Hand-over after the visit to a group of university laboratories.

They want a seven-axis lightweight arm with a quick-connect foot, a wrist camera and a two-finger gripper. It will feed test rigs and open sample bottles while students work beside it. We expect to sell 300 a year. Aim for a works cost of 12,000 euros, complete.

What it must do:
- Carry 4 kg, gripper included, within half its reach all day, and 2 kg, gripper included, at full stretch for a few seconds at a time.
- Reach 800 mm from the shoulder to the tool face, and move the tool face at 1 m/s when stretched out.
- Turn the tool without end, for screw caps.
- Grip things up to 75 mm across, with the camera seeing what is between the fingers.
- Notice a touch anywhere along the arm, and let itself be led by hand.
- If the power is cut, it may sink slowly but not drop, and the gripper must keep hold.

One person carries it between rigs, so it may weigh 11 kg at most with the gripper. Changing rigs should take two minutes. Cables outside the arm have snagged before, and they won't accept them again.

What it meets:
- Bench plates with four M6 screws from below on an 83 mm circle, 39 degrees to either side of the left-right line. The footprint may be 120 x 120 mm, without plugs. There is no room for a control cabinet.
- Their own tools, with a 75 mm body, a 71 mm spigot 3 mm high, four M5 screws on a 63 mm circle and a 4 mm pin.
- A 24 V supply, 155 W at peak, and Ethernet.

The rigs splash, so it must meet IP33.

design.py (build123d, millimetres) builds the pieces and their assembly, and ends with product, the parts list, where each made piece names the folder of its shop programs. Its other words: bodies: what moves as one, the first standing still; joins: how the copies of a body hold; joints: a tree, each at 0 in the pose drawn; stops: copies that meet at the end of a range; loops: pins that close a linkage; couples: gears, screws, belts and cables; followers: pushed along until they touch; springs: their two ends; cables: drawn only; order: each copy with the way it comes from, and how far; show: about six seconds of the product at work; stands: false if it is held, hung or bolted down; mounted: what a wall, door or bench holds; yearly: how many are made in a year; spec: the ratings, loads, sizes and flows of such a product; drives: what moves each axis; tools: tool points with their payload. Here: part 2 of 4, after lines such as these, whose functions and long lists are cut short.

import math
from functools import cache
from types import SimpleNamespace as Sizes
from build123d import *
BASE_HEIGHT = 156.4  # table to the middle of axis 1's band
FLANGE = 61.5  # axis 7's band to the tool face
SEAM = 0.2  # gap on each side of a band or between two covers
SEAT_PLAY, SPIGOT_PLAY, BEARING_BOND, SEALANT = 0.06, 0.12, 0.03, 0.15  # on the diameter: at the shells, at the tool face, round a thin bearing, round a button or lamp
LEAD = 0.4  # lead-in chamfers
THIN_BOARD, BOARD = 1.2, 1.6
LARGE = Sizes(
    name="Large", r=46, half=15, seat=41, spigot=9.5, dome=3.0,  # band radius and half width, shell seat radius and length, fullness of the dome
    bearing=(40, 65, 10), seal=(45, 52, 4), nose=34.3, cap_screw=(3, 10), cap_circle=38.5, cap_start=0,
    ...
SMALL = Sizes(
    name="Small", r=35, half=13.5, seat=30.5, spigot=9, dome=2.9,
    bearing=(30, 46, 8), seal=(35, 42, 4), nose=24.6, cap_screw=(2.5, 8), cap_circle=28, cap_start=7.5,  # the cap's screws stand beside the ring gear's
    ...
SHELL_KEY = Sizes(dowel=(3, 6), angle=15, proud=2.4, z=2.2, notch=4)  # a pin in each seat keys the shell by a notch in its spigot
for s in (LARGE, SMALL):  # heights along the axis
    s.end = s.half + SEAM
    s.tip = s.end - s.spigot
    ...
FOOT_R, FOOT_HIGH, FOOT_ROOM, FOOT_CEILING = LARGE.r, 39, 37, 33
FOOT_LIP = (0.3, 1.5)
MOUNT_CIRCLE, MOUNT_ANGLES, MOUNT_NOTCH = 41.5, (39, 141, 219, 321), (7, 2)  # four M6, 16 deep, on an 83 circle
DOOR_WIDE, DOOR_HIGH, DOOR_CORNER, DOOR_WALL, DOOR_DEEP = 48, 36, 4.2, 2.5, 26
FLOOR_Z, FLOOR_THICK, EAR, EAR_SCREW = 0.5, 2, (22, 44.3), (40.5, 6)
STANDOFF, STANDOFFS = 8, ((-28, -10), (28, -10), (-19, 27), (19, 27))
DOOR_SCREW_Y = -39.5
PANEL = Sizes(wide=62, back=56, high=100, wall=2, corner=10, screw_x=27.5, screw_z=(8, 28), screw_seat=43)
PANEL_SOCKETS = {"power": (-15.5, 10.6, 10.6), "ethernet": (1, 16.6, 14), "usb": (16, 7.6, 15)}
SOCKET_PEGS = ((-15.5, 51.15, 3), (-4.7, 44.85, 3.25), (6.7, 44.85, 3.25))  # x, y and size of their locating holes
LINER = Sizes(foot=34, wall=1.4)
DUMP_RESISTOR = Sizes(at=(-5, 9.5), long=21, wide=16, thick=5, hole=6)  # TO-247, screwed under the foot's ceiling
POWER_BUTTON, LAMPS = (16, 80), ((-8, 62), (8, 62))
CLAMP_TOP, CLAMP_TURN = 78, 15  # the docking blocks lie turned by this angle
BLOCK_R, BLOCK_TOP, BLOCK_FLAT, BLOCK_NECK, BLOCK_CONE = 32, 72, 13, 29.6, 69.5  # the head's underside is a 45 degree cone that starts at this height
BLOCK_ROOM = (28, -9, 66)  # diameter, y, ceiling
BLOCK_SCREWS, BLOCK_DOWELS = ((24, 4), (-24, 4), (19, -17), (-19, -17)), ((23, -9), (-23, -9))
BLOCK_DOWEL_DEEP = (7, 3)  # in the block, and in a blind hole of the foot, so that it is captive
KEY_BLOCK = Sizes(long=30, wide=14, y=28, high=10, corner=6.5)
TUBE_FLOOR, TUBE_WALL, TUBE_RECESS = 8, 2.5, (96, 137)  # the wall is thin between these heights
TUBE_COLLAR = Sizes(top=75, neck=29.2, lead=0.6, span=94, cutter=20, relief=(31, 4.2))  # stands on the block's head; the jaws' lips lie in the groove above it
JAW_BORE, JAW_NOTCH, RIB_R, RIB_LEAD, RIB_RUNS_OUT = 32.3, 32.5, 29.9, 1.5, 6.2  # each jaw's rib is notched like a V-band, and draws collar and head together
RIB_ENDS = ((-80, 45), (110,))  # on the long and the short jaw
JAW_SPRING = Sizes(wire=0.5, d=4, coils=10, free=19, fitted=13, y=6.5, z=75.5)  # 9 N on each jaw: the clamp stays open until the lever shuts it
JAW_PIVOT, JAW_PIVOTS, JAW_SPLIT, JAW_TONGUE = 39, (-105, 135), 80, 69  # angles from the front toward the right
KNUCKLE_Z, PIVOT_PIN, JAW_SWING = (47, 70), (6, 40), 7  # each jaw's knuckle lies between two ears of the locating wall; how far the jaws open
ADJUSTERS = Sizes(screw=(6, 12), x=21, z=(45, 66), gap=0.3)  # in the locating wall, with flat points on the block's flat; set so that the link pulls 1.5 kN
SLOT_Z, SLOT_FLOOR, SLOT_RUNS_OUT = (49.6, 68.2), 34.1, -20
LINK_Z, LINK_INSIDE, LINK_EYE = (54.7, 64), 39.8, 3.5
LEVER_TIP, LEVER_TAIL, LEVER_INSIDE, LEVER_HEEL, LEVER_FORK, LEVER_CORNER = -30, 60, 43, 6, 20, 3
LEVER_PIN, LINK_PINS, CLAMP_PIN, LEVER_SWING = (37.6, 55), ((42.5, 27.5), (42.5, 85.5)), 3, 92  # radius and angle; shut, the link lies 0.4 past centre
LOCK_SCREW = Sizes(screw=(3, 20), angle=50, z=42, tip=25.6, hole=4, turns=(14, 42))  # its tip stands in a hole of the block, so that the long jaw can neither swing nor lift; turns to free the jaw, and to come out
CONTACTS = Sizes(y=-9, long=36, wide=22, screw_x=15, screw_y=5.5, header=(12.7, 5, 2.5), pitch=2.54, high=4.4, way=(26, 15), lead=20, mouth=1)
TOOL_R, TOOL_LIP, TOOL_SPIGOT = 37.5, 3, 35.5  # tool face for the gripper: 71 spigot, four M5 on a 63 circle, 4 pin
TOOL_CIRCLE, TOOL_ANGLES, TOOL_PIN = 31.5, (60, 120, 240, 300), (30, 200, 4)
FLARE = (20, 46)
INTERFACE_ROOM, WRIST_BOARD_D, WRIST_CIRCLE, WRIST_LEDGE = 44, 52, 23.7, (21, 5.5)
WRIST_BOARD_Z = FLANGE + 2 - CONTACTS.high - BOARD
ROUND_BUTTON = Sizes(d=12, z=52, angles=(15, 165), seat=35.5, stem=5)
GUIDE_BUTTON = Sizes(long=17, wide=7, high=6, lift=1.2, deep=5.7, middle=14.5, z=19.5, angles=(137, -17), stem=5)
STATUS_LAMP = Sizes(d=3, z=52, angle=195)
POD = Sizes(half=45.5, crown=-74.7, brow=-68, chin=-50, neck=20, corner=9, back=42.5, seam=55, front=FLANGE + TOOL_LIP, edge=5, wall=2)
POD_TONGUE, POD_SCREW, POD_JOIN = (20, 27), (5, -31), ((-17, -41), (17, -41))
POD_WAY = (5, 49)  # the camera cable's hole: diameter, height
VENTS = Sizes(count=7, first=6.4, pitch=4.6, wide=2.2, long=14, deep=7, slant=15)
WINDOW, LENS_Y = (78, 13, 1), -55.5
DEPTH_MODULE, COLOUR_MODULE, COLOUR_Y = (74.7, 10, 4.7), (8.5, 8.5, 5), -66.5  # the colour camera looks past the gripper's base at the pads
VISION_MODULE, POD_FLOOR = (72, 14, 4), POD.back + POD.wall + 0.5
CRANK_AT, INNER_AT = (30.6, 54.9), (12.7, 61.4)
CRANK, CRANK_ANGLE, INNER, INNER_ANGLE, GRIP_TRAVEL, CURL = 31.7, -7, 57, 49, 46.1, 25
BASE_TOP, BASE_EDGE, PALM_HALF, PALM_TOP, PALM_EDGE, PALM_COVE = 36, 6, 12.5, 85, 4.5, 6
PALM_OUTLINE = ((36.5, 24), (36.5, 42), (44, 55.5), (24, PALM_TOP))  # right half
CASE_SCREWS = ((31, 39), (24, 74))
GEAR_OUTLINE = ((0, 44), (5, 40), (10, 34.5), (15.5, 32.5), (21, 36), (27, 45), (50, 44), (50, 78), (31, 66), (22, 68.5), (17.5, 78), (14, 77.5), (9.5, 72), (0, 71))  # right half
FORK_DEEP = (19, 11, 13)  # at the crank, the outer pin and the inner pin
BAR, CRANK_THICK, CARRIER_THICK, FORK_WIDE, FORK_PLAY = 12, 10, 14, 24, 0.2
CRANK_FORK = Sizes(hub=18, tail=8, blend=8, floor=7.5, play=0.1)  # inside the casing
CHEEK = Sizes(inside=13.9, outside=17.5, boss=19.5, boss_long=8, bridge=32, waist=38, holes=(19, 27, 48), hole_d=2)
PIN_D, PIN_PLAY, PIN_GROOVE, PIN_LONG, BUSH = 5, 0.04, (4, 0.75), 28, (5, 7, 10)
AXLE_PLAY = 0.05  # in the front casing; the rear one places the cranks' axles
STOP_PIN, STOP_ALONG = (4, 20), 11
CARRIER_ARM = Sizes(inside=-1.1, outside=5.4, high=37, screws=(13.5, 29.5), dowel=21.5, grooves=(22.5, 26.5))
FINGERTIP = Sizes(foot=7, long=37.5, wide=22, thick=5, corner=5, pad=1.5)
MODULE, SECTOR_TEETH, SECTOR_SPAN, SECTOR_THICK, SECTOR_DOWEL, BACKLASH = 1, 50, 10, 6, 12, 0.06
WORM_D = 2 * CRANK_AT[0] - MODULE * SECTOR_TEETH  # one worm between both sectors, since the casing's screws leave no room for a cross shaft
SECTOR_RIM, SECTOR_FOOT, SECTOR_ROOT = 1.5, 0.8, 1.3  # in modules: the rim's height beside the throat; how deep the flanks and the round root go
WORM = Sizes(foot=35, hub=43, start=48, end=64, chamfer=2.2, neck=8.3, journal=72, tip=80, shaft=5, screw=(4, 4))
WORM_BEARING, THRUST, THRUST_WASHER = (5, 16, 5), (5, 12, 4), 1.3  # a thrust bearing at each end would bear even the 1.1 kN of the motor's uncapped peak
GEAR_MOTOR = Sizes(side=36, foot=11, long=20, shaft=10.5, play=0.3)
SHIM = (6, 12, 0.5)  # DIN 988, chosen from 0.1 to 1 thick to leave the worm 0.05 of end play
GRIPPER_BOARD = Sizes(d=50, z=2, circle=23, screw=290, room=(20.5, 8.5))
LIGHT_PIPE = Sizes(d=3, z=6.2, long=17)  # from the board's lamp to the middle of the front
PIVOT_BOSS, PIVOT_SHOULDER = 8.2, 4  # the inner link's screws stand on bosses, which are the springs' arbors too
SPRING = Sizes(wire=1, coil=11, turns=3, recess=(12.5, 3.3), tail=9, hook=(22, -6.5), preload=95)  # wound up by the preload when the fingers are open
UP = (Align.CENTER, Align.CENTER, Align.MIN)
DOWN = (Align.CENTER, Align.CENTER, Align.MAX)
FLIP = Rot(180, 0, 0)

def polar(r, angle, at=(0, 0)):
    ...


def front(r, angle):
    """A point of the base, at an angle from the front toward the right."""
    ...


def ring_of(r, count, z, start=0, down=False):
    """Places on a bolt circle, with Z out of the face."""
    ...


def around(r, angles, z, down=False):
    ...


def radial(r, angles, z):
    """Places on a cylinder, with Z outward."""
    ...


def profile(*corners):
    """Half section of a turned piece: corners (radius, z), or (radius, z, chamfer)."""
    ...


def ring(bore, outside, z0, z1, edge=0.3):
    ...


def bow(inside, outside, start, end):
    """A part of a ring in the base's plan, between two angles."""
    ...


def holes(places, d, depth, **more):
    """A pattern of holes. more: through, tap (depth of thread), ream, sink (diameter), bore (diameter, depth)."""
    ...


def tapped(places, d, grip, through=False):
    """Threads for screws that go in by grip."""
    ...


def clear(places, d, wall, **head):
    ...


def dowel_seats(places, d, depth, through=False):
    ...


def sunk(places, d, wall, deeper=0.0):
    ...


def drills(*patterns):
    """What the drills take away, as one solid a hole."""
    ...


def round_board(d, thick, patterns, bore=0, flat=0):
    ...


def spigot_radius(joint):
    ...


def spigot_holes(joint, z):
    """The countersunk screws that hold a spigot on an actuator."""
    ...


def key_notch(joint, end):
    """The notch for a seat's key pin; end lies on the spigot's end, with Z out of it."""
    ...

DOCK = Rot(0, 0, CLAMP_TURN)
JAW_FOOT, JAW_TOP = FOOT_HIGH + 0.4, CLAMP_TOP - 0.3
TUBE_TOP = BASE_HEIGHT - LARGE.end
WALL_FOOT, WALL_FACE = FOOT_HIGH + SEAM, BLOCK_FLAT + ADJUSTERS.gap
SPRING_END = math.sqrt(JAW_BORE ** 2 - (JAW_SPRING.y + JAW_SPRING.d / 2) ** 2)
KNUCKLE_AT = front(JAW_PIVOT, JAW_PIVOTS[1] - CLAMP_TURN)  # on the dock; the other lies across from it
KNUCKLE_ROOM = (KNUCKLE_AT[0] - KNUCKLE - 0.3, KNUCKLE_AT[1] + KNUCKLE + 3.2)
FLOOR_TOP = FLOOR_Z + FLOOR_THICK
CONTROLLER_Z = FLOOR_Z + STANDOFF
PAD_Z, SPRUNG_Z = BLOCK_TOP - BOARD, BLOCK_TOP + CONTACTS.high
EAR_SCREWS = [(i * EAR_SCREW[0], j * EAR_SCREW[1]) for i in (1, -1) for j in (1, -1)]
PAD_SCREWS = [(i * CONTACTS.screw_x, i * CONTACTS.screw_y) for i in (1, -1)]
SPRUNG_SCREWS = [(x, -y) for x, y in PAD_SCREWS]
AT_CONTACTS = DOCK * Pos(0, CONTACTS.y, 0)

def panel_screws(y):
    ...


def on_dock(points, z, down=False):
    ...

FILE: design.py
def foot_holes():
    wall, ceiling = math.sqrt(FOOT_R ** 2 - PANEL.screw_x ** 2), FOOT_HIGH - FOOT_CEILING
    return [holes(around(MOUNT_CIRCLE, MOUNT_ANGLES, MOUNT_NOTCH[1], down=True), 6, 17, tap=14),
            tapped([Pos(*p, FLOOR_TOP) * FLIP for p in EAR_SCREWS], 3, 6),
            clear(on_dock(BLOCK_SCREWS, FOOT_HIGH), 5, ceiling),
            holes(on_dock(BLOCK_DOWELS, FOOT_HIGH), 4.05, BLOCK_DOWEL_DEEP[1] + 0.5, ream=True),
            holes(on_dock([(0, BLOCK_ROOM[1])], FOOT_HIGH), CONTACTS.lead, ceiling, through=True),
            tapped(on_dock([DUMP_RESISTOR.at], FOOT_HIGH), 3, ceiling, through=True),
            tapped(panel_screws(wall + 2), 3, wall + 2 - (PANEL.screw_seat - 12))]


def make_foot():
    """Blue, hollow for the controller, with a key on top that clocks the arm."""
    with BuildPart() as foot:
        revolve(profile((FOOT_ROOM, 0, LEAD), (FOOT_R + FOOT_LIP[0], 0, 0.2), (FOOT_R + FOOT_LIP[0], FOOT_LIP[1]), (FOOT_R, FOOT_LIP[1] + 0.5), (FOOT_R, FOOT_HIGH, LEAD),
                        (0, FOOT_HIGH), (0, FOOT_CEILING), (FOOT_ROOM, FOOT_CEILING)), Axis.Z)
        with BuildSketch(Plane(DOCK).offset(FOOT_HIGH)):
            with Locations((0, KEY_BLOCK.y)):
                RectangleRounded(KEY_BLOCK.long, KEY_BLOCK.wide, KEY_BLOCK.corner)
        extrude(amount=KEY_BLOCK.high)
        chamfer(foot.edges().group_by(Axis.Z)[-1], 1)
        for plane, top in ((Plane.XZ, DOOR_HIGH), (Plane.XZ.offset(-2 * FOOT_R + 16), FOOT_CEILING)):  # openings for the door and the rear sockets
            with BuildSketch(plane.offset(DOOR_DEEP)):
                RectangleRounded(DOOR_WIDE, 2 * top, DOOR_CORNER)
            extrude(amount=24, mode=Mode.SUBTRACT)
        with BuildSketch():
            RectangleRounded(2 * EAR[1] + 0.4, EAR[0] + 0.4, 3.2)
        extrude(amount=FLOOR_TOP, mode=Mode.SUBTRACT)
        with BuildSketch():
            for angle in MOUNT_ANGLES[:2]:
                Rectangle(3 * FOOT_R, MOUNT_NOTCH[0], rotation=angle)
        extrude(amount=MOUNT_NOTCH[1], mode=Mode.SUBTRACT)
        add(drills(*foot_holes()), mode=Mode.SUBTRACT)
    return foot.part


def block_holes():
    return [tapped(on_dock(BLOCK_SCREWS, FOOT_HIGH, down=True), 5, 10),
            dowel_seats(on_dock(BLOCK_DOWELS, FOOT_HIGH, down=True), 4, BLOCK_DOWEL_DEEP[0]),
            tapped([AT_CONTACTS * Pos(*p, PAD_Z) for p in PAD_SCREWS], 2, 6 - BOARD),
            holes(radial(BLOCK_NECK, [LOCK_SCREW.angle - 90], LOCK_SCREW.z), LOCK_SCREW.hole, BLOCK_NECK - LOCK_SCREW.tip - 0.5)]


def make_docking_block():
    """Stands on the foot and carries the arm; the jaws wedge under its head and draw the locating wall against its flat. The pad board lies in its top."""
    with BuildPart() as block:
        revolve(profile((0, FOOT_HIGH), (BLOCK_NECK, FOOT_HIGH, 0.2), (BLOCK_NECK, BLOCK_CONE - BLOCK_R + BLOCK_NECK), (BLOCK_R, BLOCK_CONE), (BLOCK_R, BLOCK_TOP, 1), (0, BLOCK_TOP)), Axis.Z)
        with BuildSketch(Plane(DOCK).offset(FOOT_HIGH)):
            with Locations((0, BLOCK_FLAT)):
                Rectangle(2 * FOOT_R, FOOT_R, align=(Align.CENTER, Align.MIN))
        extrude(amount=BLOCK_TOP, mode=Mode.SUBTRACT)
        with BuildSketch(Plane(DOCK * Plane.YZ.location)):  # lead-in for the locating wall
            Polygon((BLOCK_FLAT + 1, BLOCK_TOP - 2), (BLOCK_FLAT + 1, BLOCK_TOP + 1), (BLOCK_FLAT - 2, BLOCK_TOP + 1), align=None)
        extrude(amount=BLOCK_R, both=True, mode=Mode.SUBTRACT)
        with Locations(DOCK * Pos(0, BLOCK_ROOM[1], FOOT_HIGH)):
            Cylinder(BLOCK_ROOM[0] / 2, BLOCK_ROOM[2] - FOOT_HIGH, align=UP, mode=Mode.SUBTRACT)
        with BuildSketch(Plane(AT_CONTACTS).offset(PAD_Z)):
            RectangleRounded(CONTACTS.long + 0.4, CONTACTS.wide + 0.4, 3.2)
        extrude(amount=BOARD, mode=Mode.SUBTRACT)
        with BuildSketch(Plane(AT_CONTACTS).offset(PAD_Z)):
            RectangleRounded(*CONTACTS.way, 3.2)
        extrude(amount=BLOCK_ROOM[2] - PAD_Z, mode=Mode.SUBTRACT)
        add(drills(*block_holes()), mode=Mode.SUBTRACT)
    return block.part


def floor_holes():
    return [sunk([Pos(*p, 0) * FLIP for p in (*EAR_SCREWS, (0, DOOR_SCREW_Y))], 3, FLOOR_THICK),
            holes([Pos(*p, 0) * FLIP for p in STANDOFFS], 4.2, FLOOR_THICK, through=True)]


def make_foot_floor():
    with BuildPart() as floor:
        with BuildSketch():
            Circle(FOOT_R - DOOR_WALL - 0.3)
            Rectangle(DOOR_WIDE - 0.6, PANEL.back - PANEL.wall - 0.3, align=(Align.CENTER, Align.MIN))
            Rectangle(DOOR_WIDE - 0.6, 3 * PANEL.back, mode=Mode.INTERSECT)
            Circle(FOOT_ROOM - 0.3)
            RectangleRounded(2 * EAR[1] - 0.2, EAR[0] - 0.2, 3)
        extrude(amount=FLOOR_THICK)
        add(drills(*floor_holes()), mode=Mode.SUBTRACT)
    return floor.part


def make_foot_door():
    """The plastic panel in the front of the foot, through which the radio works."""
    with BuildPart() as door:
        revolve(ring(2 * (FOOT_R - DOOR_WALL), 2 * FOOT_R, 0, DOOR_HIGH + 1, 0.2), Axis.Z)
        with Locations((0, DOOR_SCREW_Y - 0.5, FLOOR_TOP)):
            Box(14, 9, 8, align=UP)
        with BuildSketch(Plane.XY.offset(FOOT_CEILING + 0.3)):  # a shelf that takes a knock to the foot
            Circle(FOOT_R - 1)
            with Locations((0, -DOOR_DEEP - 0.3)):
                Rectangle(2 * FOOT_R, FOOT_R, align=(Align.CENTER, Align.MAX), mode=Mode.INTERSECT)
        extrude(amount=DOOR_WALL)
        with BuildSketch(Plane.XZ):
            RectangleRounded(DOOR_WIDE - 2 * SEAM - 0.2, 2 * (DOOR_HIGH - SEAM - 0.1), DOOR_CORNER)
        extrude(amount=FOOT_R + 1, mode=Mode.INTERSECT)
        with Locations((0, DOOR_SCREW_Y, FLOOR_TOP)):
            Cylinder(2, 8, align=UP, mode=Mode.SUBTRACT)  # for a heat-set insert
    return door.part


def panel_holes():
    return [clear(panel_screws(PANEL.back), 3, PANEL.back - 30, bore=(6, PANEL.back - PANEL.screw_seat)),
            holes([Pos(x, PANEL.back, z) * Rot(-90, 0, 0) for x, z in LAMPS], STATUS_LAMP.d, PANEL.wall, through=True)]


def panel_hollow(play=0.0):
    with BuildSketch(mode=Mode.PRIVATE) as hollow:
        with Locations((0, (PANEL.high - 4) / 2 - 3)):
            RectangleRounded(DOOR_WIDE - 2 * play, PANEL.high + 2 - 2 * play, 6 - play)
    return hollow.sketch


def make_rear_panel():
    """The blue tongue behind the foot, with the sockets, the power button and two lamps."""
    back = Plane.XZ.offset(-PANEL.back)
    with BuildPart() as panel:
        with BuildSketch(back) as outline:
            Rectangle(PANEL.wide, PANEL.high, align=(Align.CENTER, Align.MIN))
            fillet(outline.vertices().group_by(Axis.Y)[-1], PANEL.corner)
        extrude(amount=PANEL.back - 35)
        extrude(back.offset(PANEL.wall) * panel_hollow(), PANEL.back, mode=Mode.SUBTRACT)
        revolve(profile((0, 0), (FOOT_R + 0.5, 0), (FOOT_R + 0.5, 2), (FOOT_R, 4), (FOOT_R, FOOT_HIGH - 4), (FOOT_R + 0.5, FOOT_HIGH - 2), (FOOT_R + 0.5, PANEL.high), (0, PANEL.high)), Axis.Z, mode=Mode.SUBTRACT)
        with BuildSketch(back):
            for x, wide, high in PANEL_SOCKETS.values():
                with Locations((x, CONTROLLER_Z + BOARD - 0.8)):
                    RectangleRounded(wide + 0.6, high + 1.6, 1.6, align=(Align.CENTER, Align.MIN))
            with Locations((0, POWER_BUTTON[1])):
                Circle(POWER_BUTTON[0] / 2)
        extrude(amount=PANEL.wall, mode=Mode.SUBTRACT)
        add(drills(*panel_holes()), mode=Mode.SUBTRACT)
    return panel.part


def make_panel_liner():
    """Shuts the tongue's hollow above the foot against spray and fingers."""
    inside, outside = FOOT_R + 0.6, FOOT_R + 0.6 + LINER.wall
    with BuildPart() as liner:
        revolve(profile((FOOT_R + 0.1, LINER.foot), (outside, LINER.foot), (outside, PANEL.high), (inside, PANEL.high), (inside, FOOT_HIGH - 1), (FOOT_R + 0.1, FOOT_HIGH - 3)), Axis.Z, 180)
        extrude(Plane.XZ * panel_hollow(0.15), -PANEL.back, mode=Mode.INTERSECT)
    return liner.part


def make_controller_board():
    with BuildPart() as board:
        with BuildSketch() as outline:
            Circle(FOOT_ROOM - 2)
            Rectangle(DOOR_WIDE - 2, PANEL.back - PANEL.wall - 0.5, align=(Align.CENTER, Align.MIN))
            with Locations((0, DOOR_SCREW_Y + 6)):
                Rectangle(DOOR_WIDE, 10, align=(Align.CENTER, Align.MAX), mode=Mode.SUBTRACT)
            fillet(outline.vertices(), 1.5)
            with Locations(*STANDOFFS):
                Circle(1.6, mode=Mode.SUBTRACT)
            for x, y, d in SOCKET_PEGS:
                with Locations((x, y)):
                    Circle(d / 2, mode=Mode.SUBTRACT)
        extrude(amount=BOARD)
    return board.part


def contact_board(screws):
    with BuildPart() as board:
        with BuildSketch():
            RectangleRounded(CONTACTS.long, CONTACTS.wide, 3)
            with Locations(*screws):
                Circle(1.1, mode=Mode.SUBTRACT)
        extrude(amount=BOARD)
    return board.part


def make_pad_board():
    return contact_board(PAD_SCREWS)


def make_sprung_board():
    """Hangs upside down over the pad board, so that its screws lie across the other diagonal."""
    return contact_board(PAD_SCREWS)


def make_spring_contacts():
    """Ten sprung pins in two rows, drawn as pressed."""
    with BuildPart() as header:
        Box(*CONTACTS.header, align=UP)
        with GridLocations(CONTACTS.pitch, CONTACTS.pitch, 5, 2):
            Cylinder(0.5, CONTACTS.high, align=UP)
    return header.part


def tube_holes():
    behind = FOOT_R - WALL_FACE
    adjusters = [DOCK * Pos(i * ADJUSTERS.x, FOOT_R, z) * Rot(-90, 0, 0) for i in (1, -1) for z in ADJUSTERS.z]
    springs = [DOCK * Pos(i * BLOCK_R, JAW_SPRING.y, JAW_SPRING.z) * Rot(0, i * 90, 0) for i in (-1, 1)]
    return [dowel_seats([Pos(*front(JAW_PIVOT, a), WALL_FOOT) * FLIP for a in JAW_PIVOTS], PIVOT_PIN[0], PIVOT_PIN[1] + 1),
            tapped([AT_CONTACTS * Pos(*p, CLAMP_TOP) * FLIP for p in SPRUNG_SCREWS], 2, 6 - BOARD),
            spigot_holes(LARGE, BASE_HEIGHT - LARGE.screw_z),
            holes(adjusters, ADJUSTERS.screw[0], behind, tap=behind, through=True, bore=(6.6, behind - ADJUSTERS.screw[1])),
            holes(springs, JAW_SPRING.d + 0.2, BLOCK_R - SPRING_END + JAW_SPRING.fitted - 0.05)]


def make_base_tube():
    """Carries actuator 1. Its collar stands on the docking block, and its locating wall goes down between the block and the foot's key."""
    top, outside, floor = TUBE_TOP + LARGE.spigot, spigot_radius(LARGE), CLAMP_TOP + TUBE_FLOOR
    collar, (relief_x, relief_r) = TUBE_COLLAR, TUBE_COLLAR.relief
    with BuildPart() as tube:
        revolve(profile((0, CLAMP_TOP), (FOOT_R, CLAMP_TOP, 0.2), (FOOT_R, TUBE_TOP, 0.2), (outside, TUBE_TOP), (outside, top), (LARGE.seat, top, LEAD), (LARGE.seat, floor + 8),
                        (LARGE.seat - 8, floor), (0, floor)), Axis.Z)
        extrude(key_notch(LARGE, Pos(0, 0, top)), -SHELL_KEY.notch, mode=Mode.SUBTRACT)
        with Locations((0, 0, TUBE_RECESS[0])):
            Cylinder(FOOT_R - TUBE_WALL, TUBE_RECESS[1] - TUBE_RECESS[0], align=UP, mode=Mode.SUBTRACT)
        with BuildSketch(Plane(DOCK).offset(BLOCK_TOP)):  # the collar, round the contact boards
            Circle(BLOCK_R)
            with Locations((0, WALL_FACE - relief_r)):
                Rectangle(2 * relief_x, 2 * relief_r, align=(Align.CENTER, Align.MIN))
                with GridLocations(2 * relief_x, 0, 2, 1):
                    Circle(relief_r, mode=Mode.SUBTRACT)
            with Locations((0, KEY_BLOCK.y)):  # the floor of the key's pocket
                Rectangle(KEY_BLOCK.long + 2, KEY_BLOCK.wide + 2)
            with Locations((0, CONTACTS.y)):
                RectangleRounded(CONTACTS.long + 1, CONTACTS.wide + 1, 4.2, mode=Mode.SUBTRACT)
        extrude(amount=CLAMP_TOP - BLOCK_TOP)
        with BuildSketch(Plane(DOCK).offset(collar.top)):  # groove for the jaws' lips
            add(bow(collar.neck, BLOCK_R + 1, -collar.span, collar.span))
            with Locations(*(front(collar.neck + collar.cutter / 2, i * collar.span) for i in (1, -1))):
                Circle(collar.cutter / 2)
        extrude(amount=CLAMP_TOP - collar.top, mode=Mode.SUBTRACT)
        lead_in = profile((BLOCK_R - collar.lead - 0.1, collar.top + 0.1), (BLOCK_R + 0.1, collar.top + 0.1), (BLOCK_R + 0.1, collar.top - collar.lead - 0.1))
        revolve(Rot(0, 0, CLAMP_TURN - 90 - collar.span) * lead_in, Axis.Z, 2 * collar.span, mode=Mode.SUBTRACT)
        with BuildSketch(Plane(DOCK).offset(WALL_FOOT)):
            Circle(FOOT_R - 0.2)
            with Locations((0, WALL_FACE)):
                Rectangle(3 * FOOT_R, 2 * FOOT_R, align=(Align.CENTER, Align.MAX), mode=Mode.SUBTRACT)
            with Locations((0, KEY_BLOCK.y)):
                RectangleRounded(KEY_BLOCK.long + 0.4, KEY_BLOCK.wide + 0.4 + 2 * ADJUSTERS.gap, KEY_BLOCK.corner, mode=Mode.SUBTRACT)
        extrude(amount=CLAMP_TOP - WALL_FOOT)
        for side in (1, -1):  # room for the jaws' knuckles, between two ears
            with BuildSketch(Plane(DOCK * Plane.YZ.location).offset(side * KNUCKLE_ROOM[0])):
                with Locations((KNUCKLE_ROOM[1], KNUCKLE_Z[0])):
                    RectangleRounded(FOOT_R, KNUCKLE_Z[1] - KNUCKLE_Z[0], 3.1, align=(Align.MAX, Align.MIN))
            extrude(amount=side * FOOT_R, mode=Mode.SUBTRACT)
        with BuildSketch(Plane(AT_CONTACTS).offset(CLAMP_TOP)):
            RectangleRounded(*CONTACTS.way, 3.2)
        extrude(amount=TUBE_FLOOR, mode=Mode.SUBTRACT)
        add(drills(*tube_holes()), mode=Mode.SUBTRACT)
    return tube.part


def jaw_holes(pivot, pin):
    return [holes([Pos(*front(JAW_PIVOT, pivot), KNUCKLE_Z[0] + SEAM) * FLIP], PIVOT_PIN[0] + 0.05, KNUCKLE_Z[1] - KNUCKLE_Z[0] - 2 * SEAM, through=True, ream=True),
            dowel_seats([Pos(*front(*pin), JAW_FOOT) * FLIP], CLAMP_PIN, 34)]


def jaw(pivot, split, rib_ends):
    """An arc from its knuckle to the split; above and below the knuckle it ends so far from the ears that it can swing."""
    gap, mouth = (FOOT_R - KNUCKLE_AT[0]) * math.radians(JAW_SWING), RIB_R - 1
    with BuildPart() as arc:
        with BuildSketch(Plane.XY.offset(JAW_FOOT)):  # the rib, where the jaw swings clear of the block's head
            add(bow(RIB_R, JAW_BORE + 1, *(*rib_ends, split)[:2]))
            with Locations(*(front(JAW_BORE - RIB_RUNS_OUT, a) for a in rib_ends)):
                Circle(RIB_RUNS_OUT + 0.01, mode=Mode.SUBTRACT)
            add(bow(JAW_BORE, FOOT_R, pivot, split))
            with Locations(DOCK * Pos(0, WALL_FACE - gap)):
                Rectangle(3 * FOOT_R, FOOT_R, align=(Align.CENTER, Align.MIN), mode=Mode.SUBTRACT)
        extrude(amount=JAW_TOP - JAW_FOOT)
        revolve(profile(*((r, BLOCK_CONE + r - BLOCK_R) for r in (mouth, JAW_NOTCH)), (JAW_NOTCH, TUBE_COLLAR.top), (mouth, TUBE_COLLAR.top)), Axis.Z, mode=Mode.SUBTRACT)
        revolve(profile((mouth, JAW_FOOT), (RIB_R + RIB_LEAD, JAW_FOOT), (mouth, JAW_FOOT + RIB_LEAD + 1)), Axis.Z, mode=Mode.SUBTRACT)
        with BuildSketch(Plane.XY.offset(KNUCKLE_Z[0] + SEAM)):
            add(bow(JAW_BORE, FOOT_R, pivot, split))
            with Locations(front(JAW_PIVOT, pivot)):
                Circle(JAW_PIVOT - JAW_BORE - 0.05)
        extrude(amount=KNUCKLE_Z[1] - KNUCKLE_Z[0] - 2 * SEAM)
    return arc.part


def lock_hole():
    return tapped(radial(FOOT_R, [LOCK_SCREW.angle - 90], LOCK_SCREW.z), LOCK_SCREW.screw[0], FOOT_R - JAW_BORE + 0.1, through=True)


def make_long_jaw():
    with BuildPart() as long_jaw:
        add(jaw(JAW_PIVOTS[0], JAW_SPLIT - 0.3, RIB_ENDS[0]))
        with BuildSketch(Plane.XY.offset(SLOT_Z[0])):  # the lever's slot, which runs out as a finger recess
            add(bow(SLOT_FLOOR, SLOT_FLOOR + 20, SLOT_RUNS_OUT, JAW_SPLIT + 5))
            with Locations(Rot(0, 0, SLOT_RUNS_OUT) * Pos(0, -SLOT_FLOOR)):
                Rectangle(FOOT_R, 20, align=(Align.MAX, Align.MAX))
        extrude(amount=SLOT_Z[1] - SLOT_Z[0], mode=Mode.SUBTRACT)
        add(drills(*jaw_holes(JAW_PIVOTS[0], LEVER_PIN), lock_hole()), mode=Mode.SUBTRACT)
    return long_jaw.part


def make_short_jaw():
    with BuildPart() as short_jaw:
        add(jaw(JAW_PIVOTS[1], JAW_SPLIT + 0.3, RIB_ENDS[1]))
        with BuildSketch(Plane.XY.offset(SLOT_Z[0] + 0.3)) as tongue:
            add(bow(LINK_INSIDE - 1.5, FOOT_R, JAW_TONGUE, JAW_SPLIT + 0.3))
            add(bow(BLOCK_R + 1, FOOT_R, JAW_SPLIT + 0.3, JAW_SPLIT + 2))
            fillet(tongue.vertices().sort_by_distance((*front(LINK_INSIDE - 1.5, JAW_SPLIT), 0))[0], 3.1)
        extrude(amount=SLOT_Z[1] - SLOT_Z[0] - 0.6)
        with BuildSketch(Plane(Rot(0, 0, LINK_PINS[1][1]) * Plane.XZ.offset(SLOT_FLOOR + 1).location)):  # fork for the link
            with Locations((LINK_EYE + 1.4, LINK_Z[0])):
                RectangleRounded(30, LINK_Z[1] - LINK_Z[0], 2.1, align=(Align.MAX, Align.MIN))
        extrude(amount=20, mode=Mode.SUBTRACT)
        add(drills(*jaw_holes(JAW_PIVOTS[1], LINK_PINS[1])), mode=Mode.SUBTRACT)
    return short_jaw.part


def make_jaw_spring():
    with BuildPart() as spring:
        Cylinder(JAW_SPRING.d / 2, JAW_SPRING.fitted, align=UP)
        Hole(JAW_SPRING.d / 2 - JAW_SPRING.wire)
    return spring.part


def lever_holes():
    top, thick = SLOT_Z[1] - 0.3, SLOT_Z[1] - SLOT_Z[0] - 0.6
    return [holes([Pos(*front(*LEVER_PIN), top)], CLAMP_PIN + 0.05, thick, through=True, ream=True),
            dowel_seats([Pos(*front(*LINK_PINS[0]), top)], CLAMP_PIN, thick, through=True)]

def make_clamp_lever():
    """Closed, the link pulls on a line inside the lever's pivot, so that it lies past centre against the slot's floor."""
    with BuildPart() as lever:
        with BuildSketch(Plane.XY.offset(SLOT_Z[0] + 0.3)) as plan:
            add(bow(LEVER_INSIDE, FOOT_R, LEVER_TIP, LEVER_HEEL))
            add(bow(SLOT_FLOOR, FOOT_R, LEVER_HEEL, LEVER_TAIL))  # the heel stops on the slot's floor
            for corner, radius in (((FOOT_R, LEVER_TIP), 1.4), ((LEVER_INSIDE, LEVER_TIP), 1.2), ((LEVER_INSIDE, LEVER_HEEL), 4.2), ((SLOT_FLOOR, LEVER_TAIL), 3.6)):
                fillet(plan.vertices().sort_by_distance((*front(*corner), 0))[0], radius)
        extrude(amount=SLOT_Z[1] - SLOT_Z[0] - 0.6)
        with BuildSketch(Plane(Rot(0, 0, LEVER_TIP) * Plane.XZ.offset(LEVER_INSIDE - 2).location)):  # the tip's round corners
            with Locations((0, sum(SLOT_Z) / 2)):
                Rectangle(2 * LEVER_CORNER, SLOT_Z[1] - SLOT_Z[0])
                RectangleRounded(FOOT_R, SLOT_Z[1] - SLOT_Z[0] - 0.6, LEVER_CORNER, align=(Align.MIN, Align.CENTER), mode=Mode.SUBTRACT)
        extrude(amount=FOOT_R - LEVER_INSIDE + 3, mode=Mode.SUBTRACT)
        with BuildSketch(Plane.XY.offset(LINK_Z[0])):
            with Locations(Rot(0, 0, LEVER_FORK)):
                Rectangle(FOOT_R, 2 * FOOT_R, align=(Align.MIN, Align.MAX))
        extrude(amount=LINK_Z[1] - LINK_Z[0], mode=Mode.SUBTRACT)
        add(drills(*lever_holes()), mode=Mode.SUBTRACT)
    return lever.part


def link_holes():
    return [holes([Pos(*front(*pin), LINK_Z[1] - 0.2) for pin in LINK_PINS], CLAMP_PIN + 0.05, LINK_Z[1] - LINK_Z[0] - 0.4, through=True, ream=True)]


def make_clamp_link():
    with BuildPart() as link:
        with BuildSketch(Plane.XY.offset(LINK_Z[0] + 0.2)):
            add(bow(LINK_INSIDE, FOOT_R, LINK_PINS[0][1], LINK_PINS[1][1]))
            with Locations(*(front(*pin) for pin in LINK_PINS)):
                Circle(LINK_EYE - 0.05)
        extrude(amount=LINK_Z[1] - LINK_Z[0] - 0.4)
        add(drills(*link_holes()), mode=Mode.SUBTRACT)
    return link.part


def make_dump_resistor():
    r = DUMP_RESISTOR
    with BuildPart() as resistor:
        with BuildSketch():
            with Locations((r.long / 2 - r.hole, 0)):
                Rectangle(r.long, r.wide)
            Circle(1.8, mode=Mode.SUBTRACT)
        extrude(amount=r.thick)
    return resistor.part


@cache
def panel_fitting(head, high, stem, deep):
    """A round button or lamp: its head stands on z = 0."""
    r = (stem - SEALANT) / 2
    with BuildPart() as fitting:
        revolve(profile((0, -deep), (r, -deep, 0.3), (r, 0), (head / 2, 0), (head / 2, high, 0.3), (0.38 * head, high), (0.38 * head, high - 0.2), (0, high - 0.2)), Axis.Z)
    return fitting.part


# ---------------------------------------------------------------- interface and camera pod


def interface_holes():
    return [tapped(around(TOOL_CIRCLE, TOOL_ANGLES, FLANGE), 5, 9),
            holes(around(TOOL_PIN[0], [TOOL_PIN[1]], FLANGE), TOOL_PIN[2] + 0.1, 6),
            tapped(ring_of(WRIST_CIRCLE, 2, WRIST_BOARD_Z), 2, WRIST_LEDGE[1], through=True),
            tapped([Pos(i * POD_SCREW[0], POD_SCREW[1], POD.seam) for i in (1, -1)], 3, 5.5),
            spigot_holes(SMALL, SMALL.screw_z),
            holes(radial(TOOL_R, ROUND_BUTTON.angles, ROUND_BUTTON.z), ROUND_BUTTON.stem, TOOL_R - WRIST_LEDGE[0] + 1, through=True, bore=(ROUND_BUTTON.d + 0.5, TOOL_R - ROUND_BUTTON.seat)),
            holes(radial(SMALL.r, GUIDE_BUTTON.angles, GUIDE_BUTTON.z), GUIDE_BUTTON.stem, SMALL.r - SMALL.seat + 0.3, through=True),
            holes(radial(TOOL_R, [STATUS_LAMP.angle], STATUS_LAMP.z), STATUS_LAMP.d, TOOL_R - WRIST_LEDGE[0] + 1, through=True),
            holes(radial(TOOL_R, [-90], POD_WAY[1]), POD_WAY[0], TOOL_R - WRIST_BOARD_D / 2, through=True)]


def make_interface_housing():
    outside, front_face, ledge = spigot_radius(SMALL), FLANGE + TOOL_LIP, WRIST_BOARD_Z - WRIST_LEDGE[1]
    bore = WRIST_BOARD_D / 2 + 0.5
    waist = ((SMALL.r + TOOL_R) / 2, sum(FLARE) / 2)
    with BuildPart() as interface:
        revolve(profile((SMALL.seat, SMALL.tip, LEAD), (outside, SMALL.tip), (outside, SMALL.end), (SMALL.r, SMALL.end, 0.2), (SMALL.r, FLARE[0]), (SMALL.seat + 2, FLARE[0]), (SMALL.seat + 2, FLARE[1]),
                        (TOOL_R, FLARE[1]), (TOOL_R, front_face, 0.2), (TOOL_SPIGOT, front_face, LEAD), (TOOL_SPIGOT, FLANGE), (bore, FLANGE, 0.3), (bore, WRIST_BOARD_Z), (WRIST_LEDGE[0], WRIST_BOARD_Z),
                        (WRIST_LEDGE[0], ledge), (bore, ledge), (bore, INTERFACE_ROOM + 4), (SMALL.seat, INTERFACE_ROOM)), Axis.Z)
        with BuildSketch(Plane.XZ):  # the flare from the band to the tool face
            with BuildLine():
                TangentArc((SMALL.r, FLARE[0]), waist, tangent=(0, 1))
                TangentArc((TOOL_R, FLARE[1]), waist, tangent=(0, -1))
                Polyline((TOOL_R, FLARE[1]), (SMALL.seat + 2, FLARE[1]), (SMALL.seat + 2, FLARE[0]), (SMALL.r, FLARE[0]))
            make_face()
        revolve(axis=Axis.Z)
        extrude(key_notch(SMALL, Pos(0, 0, SMALL.tip) * FLIP), -SHELL_KEY.notch, mode=Mode.SUBTRACT)
        with BuildSketch(Plane.XY.offset(POD.seam)):  # notch for the pod's tongue
            with Locations((0, -POD_TONGUE[1] - 7)):
                RectangleRounded(POD_TONGUE[0] + 0.1, 22, 3.2)
            with Locations((0, -TOOL_R + 4)):
                Trapezoid(POD_TONGUE[0] + 12, 6, 45, align=(Align.CENTER, Align.MAX))
        extrude(amount=20, mode=Mode.SUBTRACT)
        add(drills(*interface_holes()), mode=Mode.SUBTRACT)
    return interface.part


def pod_plan(inset=0.0):
    """The pod's outline, running on into the housing."""
    half, brow = POD.half - inset, POD.brow + inset
    slope = math.atan2(-POD.chin - 30, POD.half - POD.neck)
    chin = POD.chin - inset / math.cos(slope) + inset * math.tan(slope)
    root = (12, chin + (half - 12) * math.tan(slope))
    with BuildSketch(mode=Mode.PRIVATE) as plan:
        with BuildLine():
            ThreePointArc((half, brow), (0, POD.crown + inset), (-half, brow))
            Polyline((half, brow), (half, chin), root, (-root[0], root[1]), (-half, chin), (-half, brow))
        make_face()
        fillet(plan.vertices().group_by(Axis.Y)[0], POD.corner - inset)
        fillet(plan.vertices().filter_by(lambda v: abs(v.Y - chin) < 0.01), POD.corner - inset)
    return plan.sketch


def pod_room(inset):
    with BuildSketch(mode=Mode.PRIVATE) as room:
        add(pod_plan(inset))
        Circle(TOOL_R + POD.wall, mode=Mode.SUBTRACT)
        with Locations(*((x * 1.3, y + 6) for x, y in POD_JOIN)):
            Circle(11, mode=Mode.SUBTRACT)
        fillet(room.vertices().filter_by(lambda v: v.Y > POD.chin + 1 and abs(v.X) < POD.half - POD.corner), 2.1)
    return room.sketch


def pod_holes():
    return [clear([Pos(*p, POD.back) * FLIP for p in POD_JOIN], 2.5, POD.seam - POD.back, bore=(5, 6.5))]


def vent_slots():
    """They fan along both halves of the crown."""
    across = [VENTS.first + k * VENTS.pitch for k in range(VENTS.count)]
    return [Pos(i * x, POD.crown + 3 + (POD.brow - POD.crown) * (x / POD.half) ** 2) * Rot(0, 0, 90 + i * VENTS.slant) for i in (1, -1) for x in across]


def make_camera_pod():
    """The vented back of the camera pod."""
    with BuildPart() as pod:
        extrude(Plane.XY.offset(POD.back) * pod_plan(), POD.seam - POD.back)
        fillet(pod.edges().group_by(Axis.Z)[0].filter_by(lambda e: e.center().Y < POD.chin + 12), POD.edge)
        Cylinder(TOOL_R + 0.1, 2 * POD.front, mode=Mode.SUBTRACT)
        extrude(Plane.XY.offset(POD.seam) * pod_room(POD.wall), POD_FLOOR - POD.seam, mode=Mode.SUBTRACT)
        with BuildSketch(Plane.XY.offset(POD.back)):
            with Locations(*vent_slots()):
                SlotOverall(VENTS.long, VENTS.wide)
        extrude(amount=VENTS.deep, mode=Mode.SUBTRACT)
        with Locations((0, -TOOL_R, POD.seam)):  # way for the camera cable
            Box(POD_WAY[0] + 1, 10, POD.seam - POD_WAY[1] + 2, align=DOWN, mode=Mode.SUBTRACT)
        add(drills(*pod_holes()), mode=Mode.SUBTRACT)
    return pod.part


def pod_front_holes():
    return [tapped([Pos(*p, POD.seam) * FLIP for p in POD_JOIN], 2.5, 4),
            sunk([Pos(i * POD_SCREW[0], POD_SCREW[1], FLANGE) for i in (1, -1)], 3, FLANGE - POD.seam),
            holes([Pos(0, COLOUR_Y, POD.front)], 6, POD.wall, through=True)]


def make_pod_front():
    """Holds the window and the sensors; its tongue is screwed into the tool face, under the gripper."""
    with BuildPart() as face:
        extrude(Plane.XY.offset(POD.seam) * pod_plan(), POD.front - POD.seam)
        fillet(face.edges().group_by(Axis.Z)[-1].filter_by(lambda e: e.center().Y < POD.chin + 12), 1.5)
        Cylinder(TOOL_R + 0.1, 2 * POD.front, mode=Mode.SUBTRACT)
        with Locations((0, -POD_TONGUE[1], POD.seam)):
            Box(POD_TONGUE[0], TOOL_R + 1 - POD_TONGUE[1], POD.front - POD.seam, align=(Align.CENTER, Align.MAX, Align.MIN))
        fillet(face.edges().filter_by(Axis.Z).filter_by(lambda e: abs(abs(e.center().X) - POD_TONGUE[0] / 2) < 0.01 and e.center().Y < -POD_TONGUE[1] - 1), 1.6)
        with Locations((0, 0, FLANGE)):
            Cylinder(TOOL_SPIGOT + 0.1, TOOL_LIP, align=UP, mode=Mode.SUBTRACT)
        extrude(Plane.XY.offset(POD.seam) * pod_room(POD.wall), POD.front - POD.wall - POD.seam, mode=Mode.SUBTRACT)
        with BuildSketch(Plane.XY.offset(POD.front)):
            with Locations((0, LENS_Y)):
                SlotOverall(WINDOW[0] + 0.3, WINDOW[1] + 0.3)
        extrude(amount=-WINDOW[2], mode=Mode.SUBTRACT)
        with BuildSketch(Plane.XY.offset(POD.front)):
            with Locations((0, LENS_Y)):
                SlotOverall(WINDOW[0] - 6, WINDOW[1] - 6)
        extrude(amount=-POD.wall, mode=Mode.SUBTRACT)
        add(drills(*pod_front_holes()), mode=Mode.SUBTRACT)
    return face.part


def make_camera_window():
    with BuildPart() as window:
        with BuildSketch():
            SlotOverall(*WINDOW[:2])
        extrude(amount=WINDOW[2])
    return window.part


def make_depth_module():
    with BuildPart() as module:
        Box(*DEPTH_MODULE, align=DOWN)
        with Locations((-27.5, 0), (0, 0), (27.5, 0)):  # two imagers and the projector
            Cylinder(2.5, 0.8, align=DOWN, mode=Mode.SUBTRACT)
    return module.part


def make_colour_module():
    with BuildPart() as module:
        Box(*COLOUR_MODULE, align=DOWN)
        Cylinder(2.8, POD.wall - 0.2, align=UP)
    return module.part


def make_vision_module():
    with BuildPart() as module:
        Box(*VISION_MODULE, align=UP)
    return module.part


def make_guide_button():
    """Its black cap reaches back over the band, and stays clear of it when pressed."""
    with BuildPart() as button:
        with Locations((GUIDE_BUTTON.z - GUIDE_BUTTON.middle, 0, GUIDE_BUTTON.lift)):
            Box(GUIDE_BUTTON.long, GUIDE_BUTTON.wide, GUIDE_BUTTON.high - GUIDE_BUTTON.lift, align=UP)
        fillet(button.edges().filter_by(Axis.Z), 1)
        with Locations((0, 0, GUIDE_BUTTON.lift)):
            Cylinder((GUIDE_BUTTON.stem - SEALANT) / 2, GUIDE_BUTTON.lift + GUIDE_BUTTON.deep, align=DOWN)
    return button.part


def make_wrist_board():
    """Its top faces the actuator; the gripper's contacts are on its underside."""
    return round_board(WRIST_BOARD_D, BOARD, [polar(WRIST_CIRCLE, a) for a in (0, 180)])

# ---------------------------------------------------------------- gripper

# The links lie in the plane of the fingers, each along X from its first pivot.
CRANK_PIN = polar(CRANK, CRANK_ANGLE, CRANK_AT)
OUTER_PIN = polar(INNER, INNER_ANGLE, CRANK_AT)  # with the inner link this makes a parallelogram while the knuckle lies on its stop
INNER_PIN = polar(INNER, INNER_ANGLE, INNER_AT)
OUTER = math.dist(CRANK_PIN, OUTER_PIN)
OUTER_ANGLE = math.degrees(math.atan2(OUTER_PIN[1] - CRANK_PIN[1], OUTER_PIN[0] - CRANK_PIN[0]))
CARRIER = (OUTER_PIN[0] - INNER_PIN[0], OUTER_PIN[1] - INNER_PIN[1])
STOP_AT = polar((BAR + STOP_PIN[0]) / 2, OUTER_ANGLE - CRANK_ANGLE + 90, polar(STOP_ALONG, OUTER_ANGLE - CRANK_ANGLE, (CRANK, 0)))
SECTOR_ANGLE = 180 - GRIP_TRAVEL / 2  # the middle of the sector's teeth when the fingers are open
TAIL_AT = polar(SECTOR_DOWEL, SECTOR_ANGLE - CRANK_ANGLE)
SECTOR_R, TOOTH = MODULE * SECTOR_TEETH / 2, 360 / SECTOR_TEETH
WORM_PHASE = (GRIP_TRAVEL / 2 / TOOTH + 0.25) % 1  # in leads, from the sectors' axes to a groove
GEAR_ROOM = CRANK_THICK / 2 + 0.2
SPRING_SEAT, BOSS_TOP = PALM_HALF - SPRING.recess[1], CHEEK.inside - FORK_PLAY
THRUST_Z = WORM.journal + WORM_BEARING[2]
SPRING_LEG = math.degrees(math.atan2(*SPRING.hook[::-1]) - math.asin(SPRING.coil / 2 / math.hypot(*SPRING.hook)))  # the way in which the long leg leaves the coil
MOTOR_TOP = GEAR_MOTOR.foot + GEAR_MOTOR.long


def on_face(points, y):
    """Places on a casing half's side, with Z toward -Y."""
    return [Plane.XZ.offset(y).location * Pos(*p) for p in points]


def both_sides(*points):
    return [(i * x, z) for x, z in points for i in (1, -1)]


def casing_holes(screwed):
    """screwed: the half that takes the screws' heads, the light pipe and the pin for the tool face; the other has the threads."""
    inside = [place * FLIP for place in on_face(both_sides(*CASE_SCREWS), 0)]
    joining = clear(on_face(both_sides(*CASE_SCREWS), PALM_HALF + PALM_COVE), 3, PALM_HALF + PALM_COVE, bore=(6, PALM_COVE + 4)) if screwed else tapped(inside, 3, 7.5)
    pin = dowel_seats(around(TOOL_PIN[0], [TOOL_PIN[1]], 0, down=True), TOOL_PIN[2], 6)
    pipe = holes(radial(TOOL_R, [270], LIGHT_PIPE.z), LIGHT_PIPE.d, TOOL_R - GRIPPER_BOARD.room[0] + 0.2, through=True)
    return [joining, *((pipe, pin) if screwed else ()),
            holes([place * FLIP for place in on_face(both_sides(CRANK_AT), GEAR_ROOM)], PIN_D + AXLE_PLAY if screwed else PIN_D, 5, ream=True),
            tapped(on_face(both_sides(INNER_AT), BOSS_TOP), 3, BOSS_TOP - GEAR_ROOM, through=True),
            clear(around(TOOL_CIRCLE, TOOL_ANGLES[2:], BASE_TOP + 2), 5, BASE_TOP + 2, bore=(9, 17)),
            tapped(around(GRIPPER_BOARD.circle, [GRIPPER_BOARD.screw], GRIPPER_BOARD.z + BOARD, down=True), 2, 3.5)]


def casing_half(screwed):
    """The half toward -Y."""
    nest_wide, nest_long = GEAR_MOTOR.side + GEAR_MOTOR.play, GEAR_MOTOR.long + GEAR_MOTOR.play
    spigot, shoulder = TOOL_SPIGOT - SPIGOT_PLAY / 2, TOOL_LIP + SEAM
    with BuildPart() as casing:
        with BuildSketch(Plane.XZ) as side:
            Polygon(*PALM_OUTLINE, *((-x, z) for x, z in PALM_OUTLINE[::-1]), align=None)
            fillet(side.vertices().filter_by(lambda v: v.Y > BASE_TOP), 11)
        extrude(amount=PALM_HALF)
        fillet(casing.edges().group_by(Axis.Y)[0].filter_by(lambda e: e.center().Z > PALM_OUTLINE[0][1] + 1), PALM_EDGE)
        with BuildSketch(Plane.XZ) as base:  # it seats on the spigot's end, and its shoulder clears the tool face's lip
            add(Plane.XZ.to_local_coords(profile((0, 0), (spigot, 0, LEAD), (spigot, shoulder), (TOOL_R, shoulder), (TOOL_R, BASE_TOP), (0, BASE_TOP))))
            fillet(base.vertices().sort_by_distance((TOOL_R, BASE_TOP, 0))[0], BASE_EDGE)
        revolve(axis=-Axis.Z, revolution_arc=180)
        fillet(casing.edges().sort_by_distance((0, -PALM_HALF, BASE_TOP))[0], PALM_COVE)
        with BuildSketch(Plane.XZ):  # room for the sectors and the cranks' swing
            for i in (1, -1):
                Polygon(*[(i * x, z) for x, z in GEAR_OUTLINE][::i], align=None)
        extrude(amount=GEAR_ROOM, mode=Mode.SUBTRACT)
        with BuildSketch(Plane.XZ):
            with Locations((0, MOTOR_TOP - 4)):
                RectangleRounded(WORM_D + 2 * MODULE + 2.4, WORM.journal - MOTOR_TOP + 4, 2.1, align=(Align.CENTER, Align.MIN))
        extrude(amount=WORM_BEARING[1] / 2 + 0.5, mode=Mode.SUBTRACT)
        with Locations((0, 0, WORM.journal - 2.5)):
            Cylinder(WORM_BEARING[1] / 2, WORM_BEARING[2] + 2, align=UP, mode=Mode.SUBTRACT)
        with BuildSketch(Plane.XZ):  # reliefs at both ends of the seat
            with Locations((0, WORM.journal - 1.7), (0, THRUST_Z - 1)):
                SlotOverall(WORM_BEARING[1] + 3, 2.6)
        extrude(amount=WORM_BEARING[1] / 2 + 0.5, mode=Mode.SUBTRACT)
        with BuildSketch(Plane.XZ):  # pocket for the upper thrust bearing and its shim ring
            with Locations((0, THRUST_Z + THRUST[2] + SHIM[2])):
                RectangleRounded(THRUST[1] + 3, THRUST[2] + SHIM[2] + 2, 1.3, align=(Align.CENTER, Align.MAX))
        extrude(amount=THRUST[1] / 2 + 0.2, mode=Mode.SUBTRACT)
        with BuildSketch(Plane.XZ):  # the gear motor's nest
            with Locations((0, GEAR_MOTOR.foot + nest_long / 2)):
                Rectangle(nest_wide, nest_long)
                with GridLocations(1, nest_long - 6.4, 1, 2):
                    SlotOverall(GEAR_MOTOR.side + 7, 6.4)
            with Locations((0, GEAR_MOTOR.foot - 1)):
                SlotOverall(14, 9, rotation=90)
        extrude(amount=nest_wide / 2, mode=Mode.SUBTRACT)
        revolve(profile((0, 0), (GRIPPER_BOARD.d / 2 + 0.5, 0), (GRIPPER_BOARD.d / 2 + 0.5, GRIPPER_BOARD.z + BOARD), (GRIPPER_BOARD.room[0], GRIPPER_BOARD.z + BOARD), GRIPPER_BOARD.room,
                        (0, GRIPPER_BOARD.room[1])), Axis.Z, mode=Mode.SUBTRACT)
        with BuildSketch(Plane.XZ.offset(SPRING_SEAT)):  # recesses for the springs, and a slot for one's tail
            with Locations(*both_sides(INNER_AT)):
                Circle(SPRING.recess[0] / 2)
            with Locations(Pos(*INNER_AT) * Rot(0, 0, INNER_ANGLE) * Pos(SPRING.tail / 2, 0.55 - SPRING.coil / 2)):
                SlotOverall(SPRING.tail + 3, 2.1)
        extrude(amount=SPRING.recess[1], mode=Mode.SUBTRACT)
        with Locations(*on_face(both_sides(INNER_AT), SPRING_SEAT)):
            Cylinder(PIVOT_BOSS / 2, BOSS_TOP - SPRING_SEAT, align=UP)
        add(drills(*casing_holes(screwed)), mode=Mode.SUBTRACT)
    return casing.part


def make_front_casing():
    return casing_half(True)


def make_rear_casing():
    return casing_half(False)


def crank_holes():
    top = CRANK_THICK / 2
    return [holes([Pos(0, 0, top), Pos(CRANK, 0, top)], BUSH[1], CRANK_THICK, through=True, ream=True),
            dowel_seats([Pos(*STOP_AT, top)], STOP_PIN[0], CRANK_THICK, through=True),
            dowel_seats([Pos(*TAIL_AT, top)], 3, CRANK_THICK, through=True)]


def make_crank():
    """Its forked tail tapers from the hub, and is pinned to the sector; the lug carries the knuckle's stop pin."""
    tail, hub, end = SECTOR_ANGLE - CRANK_ANGLE, CRANK_FORK.hub / 2, CRANK_FORK.tail / 2
    tangent = math.degrees(math.acos((hub - end) / SECTOR_DOWEL))
    with BuildPart() as crank:
        with BuildSketch() as side:
            SlotCenterPoint((CRANK / 2, 0), (CRANK, 0), BAR)
            SlotCenterPoint((STOP_AT[0], STOP_AT[1] / 2), STOP_AT, 9)
            fillet(side.vertices().filter_by(lambda v: abs(v.Y - BAR / 2) < 0.01 and 5 < v.X < STOP_AT[0]), 4.5)
            Circle(hub)
            with Locations(TAIL_AT):
                Circle(end)
            Polygon(polar(hub, tail - tangent), polar(end, tail - tangent, TAIL_AT), polar(end, tail + tangent, TAIL_AT), polar(hub, tail + tangent), align=None)
            fillet(side.vertices().filter_by(lambda v: abs(abs(v.Y) - BAR / 2) < 0.01 and 0 < v.X < hub), CRANK_FORK.blend)
        extrude(amount=CRANK_THICK / 2, both=True)
        with Locations(Rot(0, 0, tail) * Pos(-CRANK_FORK.floor, 0, 0)):
            Box(30, 30, SECTOR_THICK + CRANK_FORK.play, align=(Align.MIN, Align.CENTER, Align.CENTER), mode=Mode.SUBTRACT)
        add(drills(*crank_holes()), mode=Mode.SUBTRACT)
    return crank.part


def sector_holes():
    """The dowel lies a quarter of a tooth off, so that one sector turned over meets the worm's far side."""
    return [holes([Pos(0, 0, SECTOR_THICK / 2)], BUSH[1], SECTOR_THICK, through=True, ream=True),
            dowel_seats([Pos(*polar(SECTOR_DOWEL, TOOTH / 4), SECTOR_THICK / 2)], 3, SECTOR_THICK, through=True)]


def sector_blank():
    reach, tip, hub = (SECTOR_SPAN - 1) * TOOTH / 2, SECTOR_R + SECTOR_RIM * MODULE, BAR / 2
    with BuildPart() as blank:
        with BuildSketch() as side:
            with BuildLine():
                ThreePointArc(polar(tip, -reach), (tip, 0), polar(tip, reach))
                Polyline(polar(tip, reach), polar(tip - 4, reach), (SECTOR_DOWEL + 3, hub), (0, hub))
                ThreePointArc((0, hub), (-hub, 0), (0, -hub))
                Polyline((0, -hub), (SECTOR_DOWEL + 3, -hub), polar(tip - 4, -reach), polar(tip, -reach))
            make_face()
            fillet(side.vertices().filter_by(lambda v: abs(v.X - SECTOR_DOWEL - 3) < 0.01), 4.2)
        extrude(amount=SECTOR_THICK / 2, both=True)
        add(drills(*sector_holes()), mode=Mode.SUBTRACT)
    return blank.part


def sector_flank(z, deep, side):
    """The point of a gap's flank, at the height z, that the worm touches at the distance deep from its axis."""
    r, slope = math.hypot(deep, z), math.tan(math.radians(20))
    thread = side * (math.pi * MODULE / 4 + BACKLASH / 2 - (r - WORM_D / 2) * slope) + MODULE / 2 * math.atan2(z, deep)
    contact = (deep - WORM_D / 2) / (side * slope * deep / r + MODULE / 2 * z / r ** 2)
    return Vector(CRANK_AT[0] - deep, contact, z).rotate(Axis.Z, math.degrees((thread - contact) / SECTOR_R))


def sector_gap(z):
    """Section of the gap on +X: a flank from the rim down, the round root, and the other flank."""
    rim = WORM_D / 2 - SECTOR_RIM * MODULE
    foot, root = (math.sqrt((WORM_D / 2 + depth * MODULE) ** 2 - z * z) for depth in (SECTOR_FOOT, SECTOR_ROOT))
    left, right = ([sector_flank(z, deep, side) for deep in (rim, (rim + foot) / 2, foot)] for side in (1, -1))
    bottom = Vector(*polar(CRANK_AT[0] - root, math.degrees(MODULE / 2 * math.atan2(z, root) / SECTOR_R)), z)
    return [Edge.make_three_point_arc(*points) for points in (left, (left[-1], bottom, right[-1]), right[::-1])]


def make_sector():
    """A throated bronze wheel: its flanks wrap the worm and touch it along lines, at 370 MPa if the motor gave its uncapped peak. The teeth are milled and run in, since no hob here plunges"""
    gaps = [sector_gap(k * (SECTOR_THICK / 2 + 0.2) / 3) for k in range(-3, 4)]
    cutter = Solid.make_loft([Wire([*gap, Edge.make_line(gap[-1] @ 1, gap[0] @ 0)]) for gap in gaps])
    with BuildPart() as sector:
        add(sector_blank())
        Torus(CRANK_AT[0], WORM_D / 2 - MODULE, mode=Mode.SUBTRACT)
        with PolarLocations(0, SECTOR_SPAN, (0.5 - SECTOR_SPAN / 2) * TOOTH, SECTOR_SPAN * TOOTH):
            add(cutter, mode=Mode.SUBTRACT)
    return sector.part


def worm_holes():
    return [tapped(radial(WORM_D / 2 + MODULE, [0], WORM.foot + 4), WORM.screw[0], WORM_D / 2 + MODULE - 1.5, through=True)]


def worm_blank():
    r, neck, journal, end = WORM_D / 2 + MODULE, WORM.neck / 2, WORM_BEARING[0] / 2, WORM.tip
    with BuildPart() as blank:
        revolve(profile((WORM.shaft / 2, WORM.foot, 0.3), (r, WORM.foot, 0.3), (r, WORM.hub), (neck, WORM.hub), (neck, WORM.start), (r, WORM.start, WORM.chamfer), (r, WORM.end, WORM.chamfer), (neck, WORM.end),
                        (neck, WORM.journal), (journal, WORM.journal), (journal, end, 0.3), (0, end), (0, WORM.hub - 1), (WORM.shaft / 2, WORM.hub - 1)), Axis.Z)
    return blank.part


def make_worm():
    """One start, right-handed, hardened and polished; with a lead angle of 5 degrees it needs a friction of about 0.084 to hold the grip without power, which isn't sure, so the motor still needs a brake. The mesh is packed with a tacky worm gear grease, NLGI 2."""
    lead, slope = math.pi * MODULE, math.tan(math.radians(20))
    root, top = WORM_D / 2 - 1.25 * MODULE, WORM_D / 2 + MODULE + 0.1
    half = lambda r: lead / 4 + (r - WORM_D / 2) * slope
    groove = sweep(profile((root, -half(root)), (top, -half(top)), (top, half(top)), (root, half(root))), Helix(lead, lead, WORM_D / 2), is_frenet=True)
    with BuildPart() as worm:
        add(worm_blank())
        for k in range(-3, 4):
            add(Pos(0, 0, CRANK_AT[1] + WORM_PHASE * lead + k * lead) * groove, mode=Mode.SUBTRACT)
        add(drills(*worm_holes()), mode=Mode.SUBTRACT)
    return worm.part


def outer_link_holes():
    top = FORK_WIDE / 2
    return [holes([Pos(0, 0, top), Pos(OUTER, 0, top)], PIN_D, FORK_WIDE, through=True, ream=True),
            holes([Pos(STOP_ALONG, 0, top)], 4, FORK_WIDE, through=True)]


def make_outer_link():
    with BuildPart() as link:
        with BuildSketch():
            SlotCenterPoint((OUTER / 2, 0), (OUTER, 0), BAR)
        extrude(amount=FORK_WIDE / 2, both=True)
        with BuildSketch(Plane.XZ):  # forks for the crank and the carrier
            RectangleRounded(2 * FORK_DEEP[0], CRANK_THICK + FORK_PLAY, 3.2)
            with Locations((OUTER, 0)):
                RectangleRounded(2 * FORK_DEEP[1], CARRIER_THICK + FORK_PLAY, 3.2)
        extrude(amount=BAR, both=True, mode=Mode.SUBTRACT)
        add(drills(*outer_link_holes()), mode=Mode.SUBTRACT)
    return link.part


def inner_link_holes():
    cheeks = lambda x, z: [Pos(x, 0, z), Pos(x, 0, -z) * FLIP]
    return [holes(cheeks(0, CHEEK.boss), PIN_D, CHEEK.boss - CHEEK.inside, through=True, ream=True, bore=(8.4, 2)),
            holes([Pos(INNER, 0, FORK_WIDE / 2)], PIN_D, FORK_WIDE, through=True, ream=True),
            holes([p for x in CHEEK.holes[:2] for p in cheeks(x, CHEEK.outside)], CHEEK.hole_d, CHEEK.outside - CHEEK.inside, through=True),
            holes(cheeks(CHEEK.holes[2], FORK_WIDE / 2), CHEEK.hole_d, (FORK_WIDE - CARRIER_THICK) / 2, through=True)]


def make_inner_link():
    """Straddles the casing, and forks round the carrier."""
    edge = ((-BAR, CHEEK.boss), (CHEEK.boss_long, CHEEK.boss), (CHEEK.boss_long + 3, CHEEK.outside), (CHEEK.waist - 3, CHEEK.outside), (CHEEK.waist + 2, FORK_WIDE / 2), (INNER + BAR, FORK_WIDE / 2))
    with BuildPart() as link:
        with BuildSketch(Plane.XZ) as plan:
            Polygon(*[(x, -z) for x, z in edge], *edge[::-1], align=None)
            fillet(plan.vertices().filter_by(lambda v: 0 < v.X < INNER), 3.2)
            RectangleRounded(2 * CHEEK.bridge, 2 * CHEEK.inside, 3.2, mode=Mode.SUBTRACT)
            with Locations((INNER, 0)):
                RectangleRounded(2 * FORK_DEEP[2], CARRIER_THICK + FORK_PLAY, 3.2, mode=Mode.SUBTRACT)
        extrude(amount=BAR / 2, both=True)
        with BuildSketch():
            SlotCenterPoint((INNER / 2, 0), (INNER, 0), BAR + 0.002)
        extrude(amount=CHEEK.boss + 1, both=True, mode=Mode.INTERSECT)
        add(drills(*inner_link_holes()), mode=Mode.SUBTRACT)
    return link.part


def on_arm(x, heights, way=1):
    return [Pos(x, y, 0) * Rot(0, way * 90, 0) for y in heights]


def carrier_holes():
    arm = CARRIER_ARM
    return [holes([Pos(0, 0, CARRIER_THICK / 2), Pos(*CARRIER, CARRIER_THICK / 2)], BUSH[1], CARRIER_THICK, through=True, ream=True),
            clear(on_arm(arm.outside, arm.screws), 3, arm.outside - arm.inside, bore=(6, 3)),
            holes(on_arm(arm.outside, [arm.dowel]), 2.05, arm.outside - arm.inside, through=True, ream=True)]


def make_carrier():
    """Around the inner link's pin, with Y along the fingertip."""
    arm = CARRIER_ARM
    with BuildPart() as carrier:
        with BuildSketch() as side:
            SlotCenterPoint((CARRIER[0] / 2, CARRIER[1] / 2), CARRIER, BAR - 1.4)
            Polygon((arm.inside, 0), (arm.outside, 0), (arm.outside, arm.high - 6), (arm.outside - 2.5, arm.high), (arm.inside, arm.high), align=None)
            fillet(side.vertices().filter_by(lambda v: abs(v.X - arm.outside) < 0.01 and v.Y < 10), 8)
        extrude(amount=CARRIER_THICK / 2, both=True)
        with Locations(*[(0, y, i * CARRIER_THICK / 2) for y in arm.grooves for i in (1, -1)]):
            Box(20, 1.1, 0.8, mode=Mode.SUBTRACT)
        add(drills(*carrier_holes()), mode=Mode.SUBTRACT)
    return carrier.part


def tip_outline():
    with BuildSketch(mode=Mode.PRIVATE) as outline:
        with Locations((0, FINGERTIP.foot)):
            Rectangle(FINGERTIP.wide, FINGERTIP.long, align=(Align.CENTER, Align.MIN))
        fillet(outline.vertices().group_by(Axis.Y)[-1], FINGERTIP.corner)
    return outline.sketch


def fingertip_holes():
    return [tapped([Pos(0, y, FINGERTIP.thick) for y in CARRIER_ARM.screws], 3, FINGERTIP.thick, through=True),
            holes([Pos(0, CARRIER_ARM.dowel, FINGERTIP.thick)], 2.05, FINGERTIP.thick, through=True)]


def make_fingertip():
    with BuildPart() as tip:
        extrude(tip_outline(), FINGERTIP.thick)
        add(drills(*fingertip_holes()), mode=Mode.SUBTRACT)
    return tip.part


def make_finger_pad():
    with BuildPart() as pad:
        extrude(tip_outline(), FINGERTIP.pad)
    return pad.part
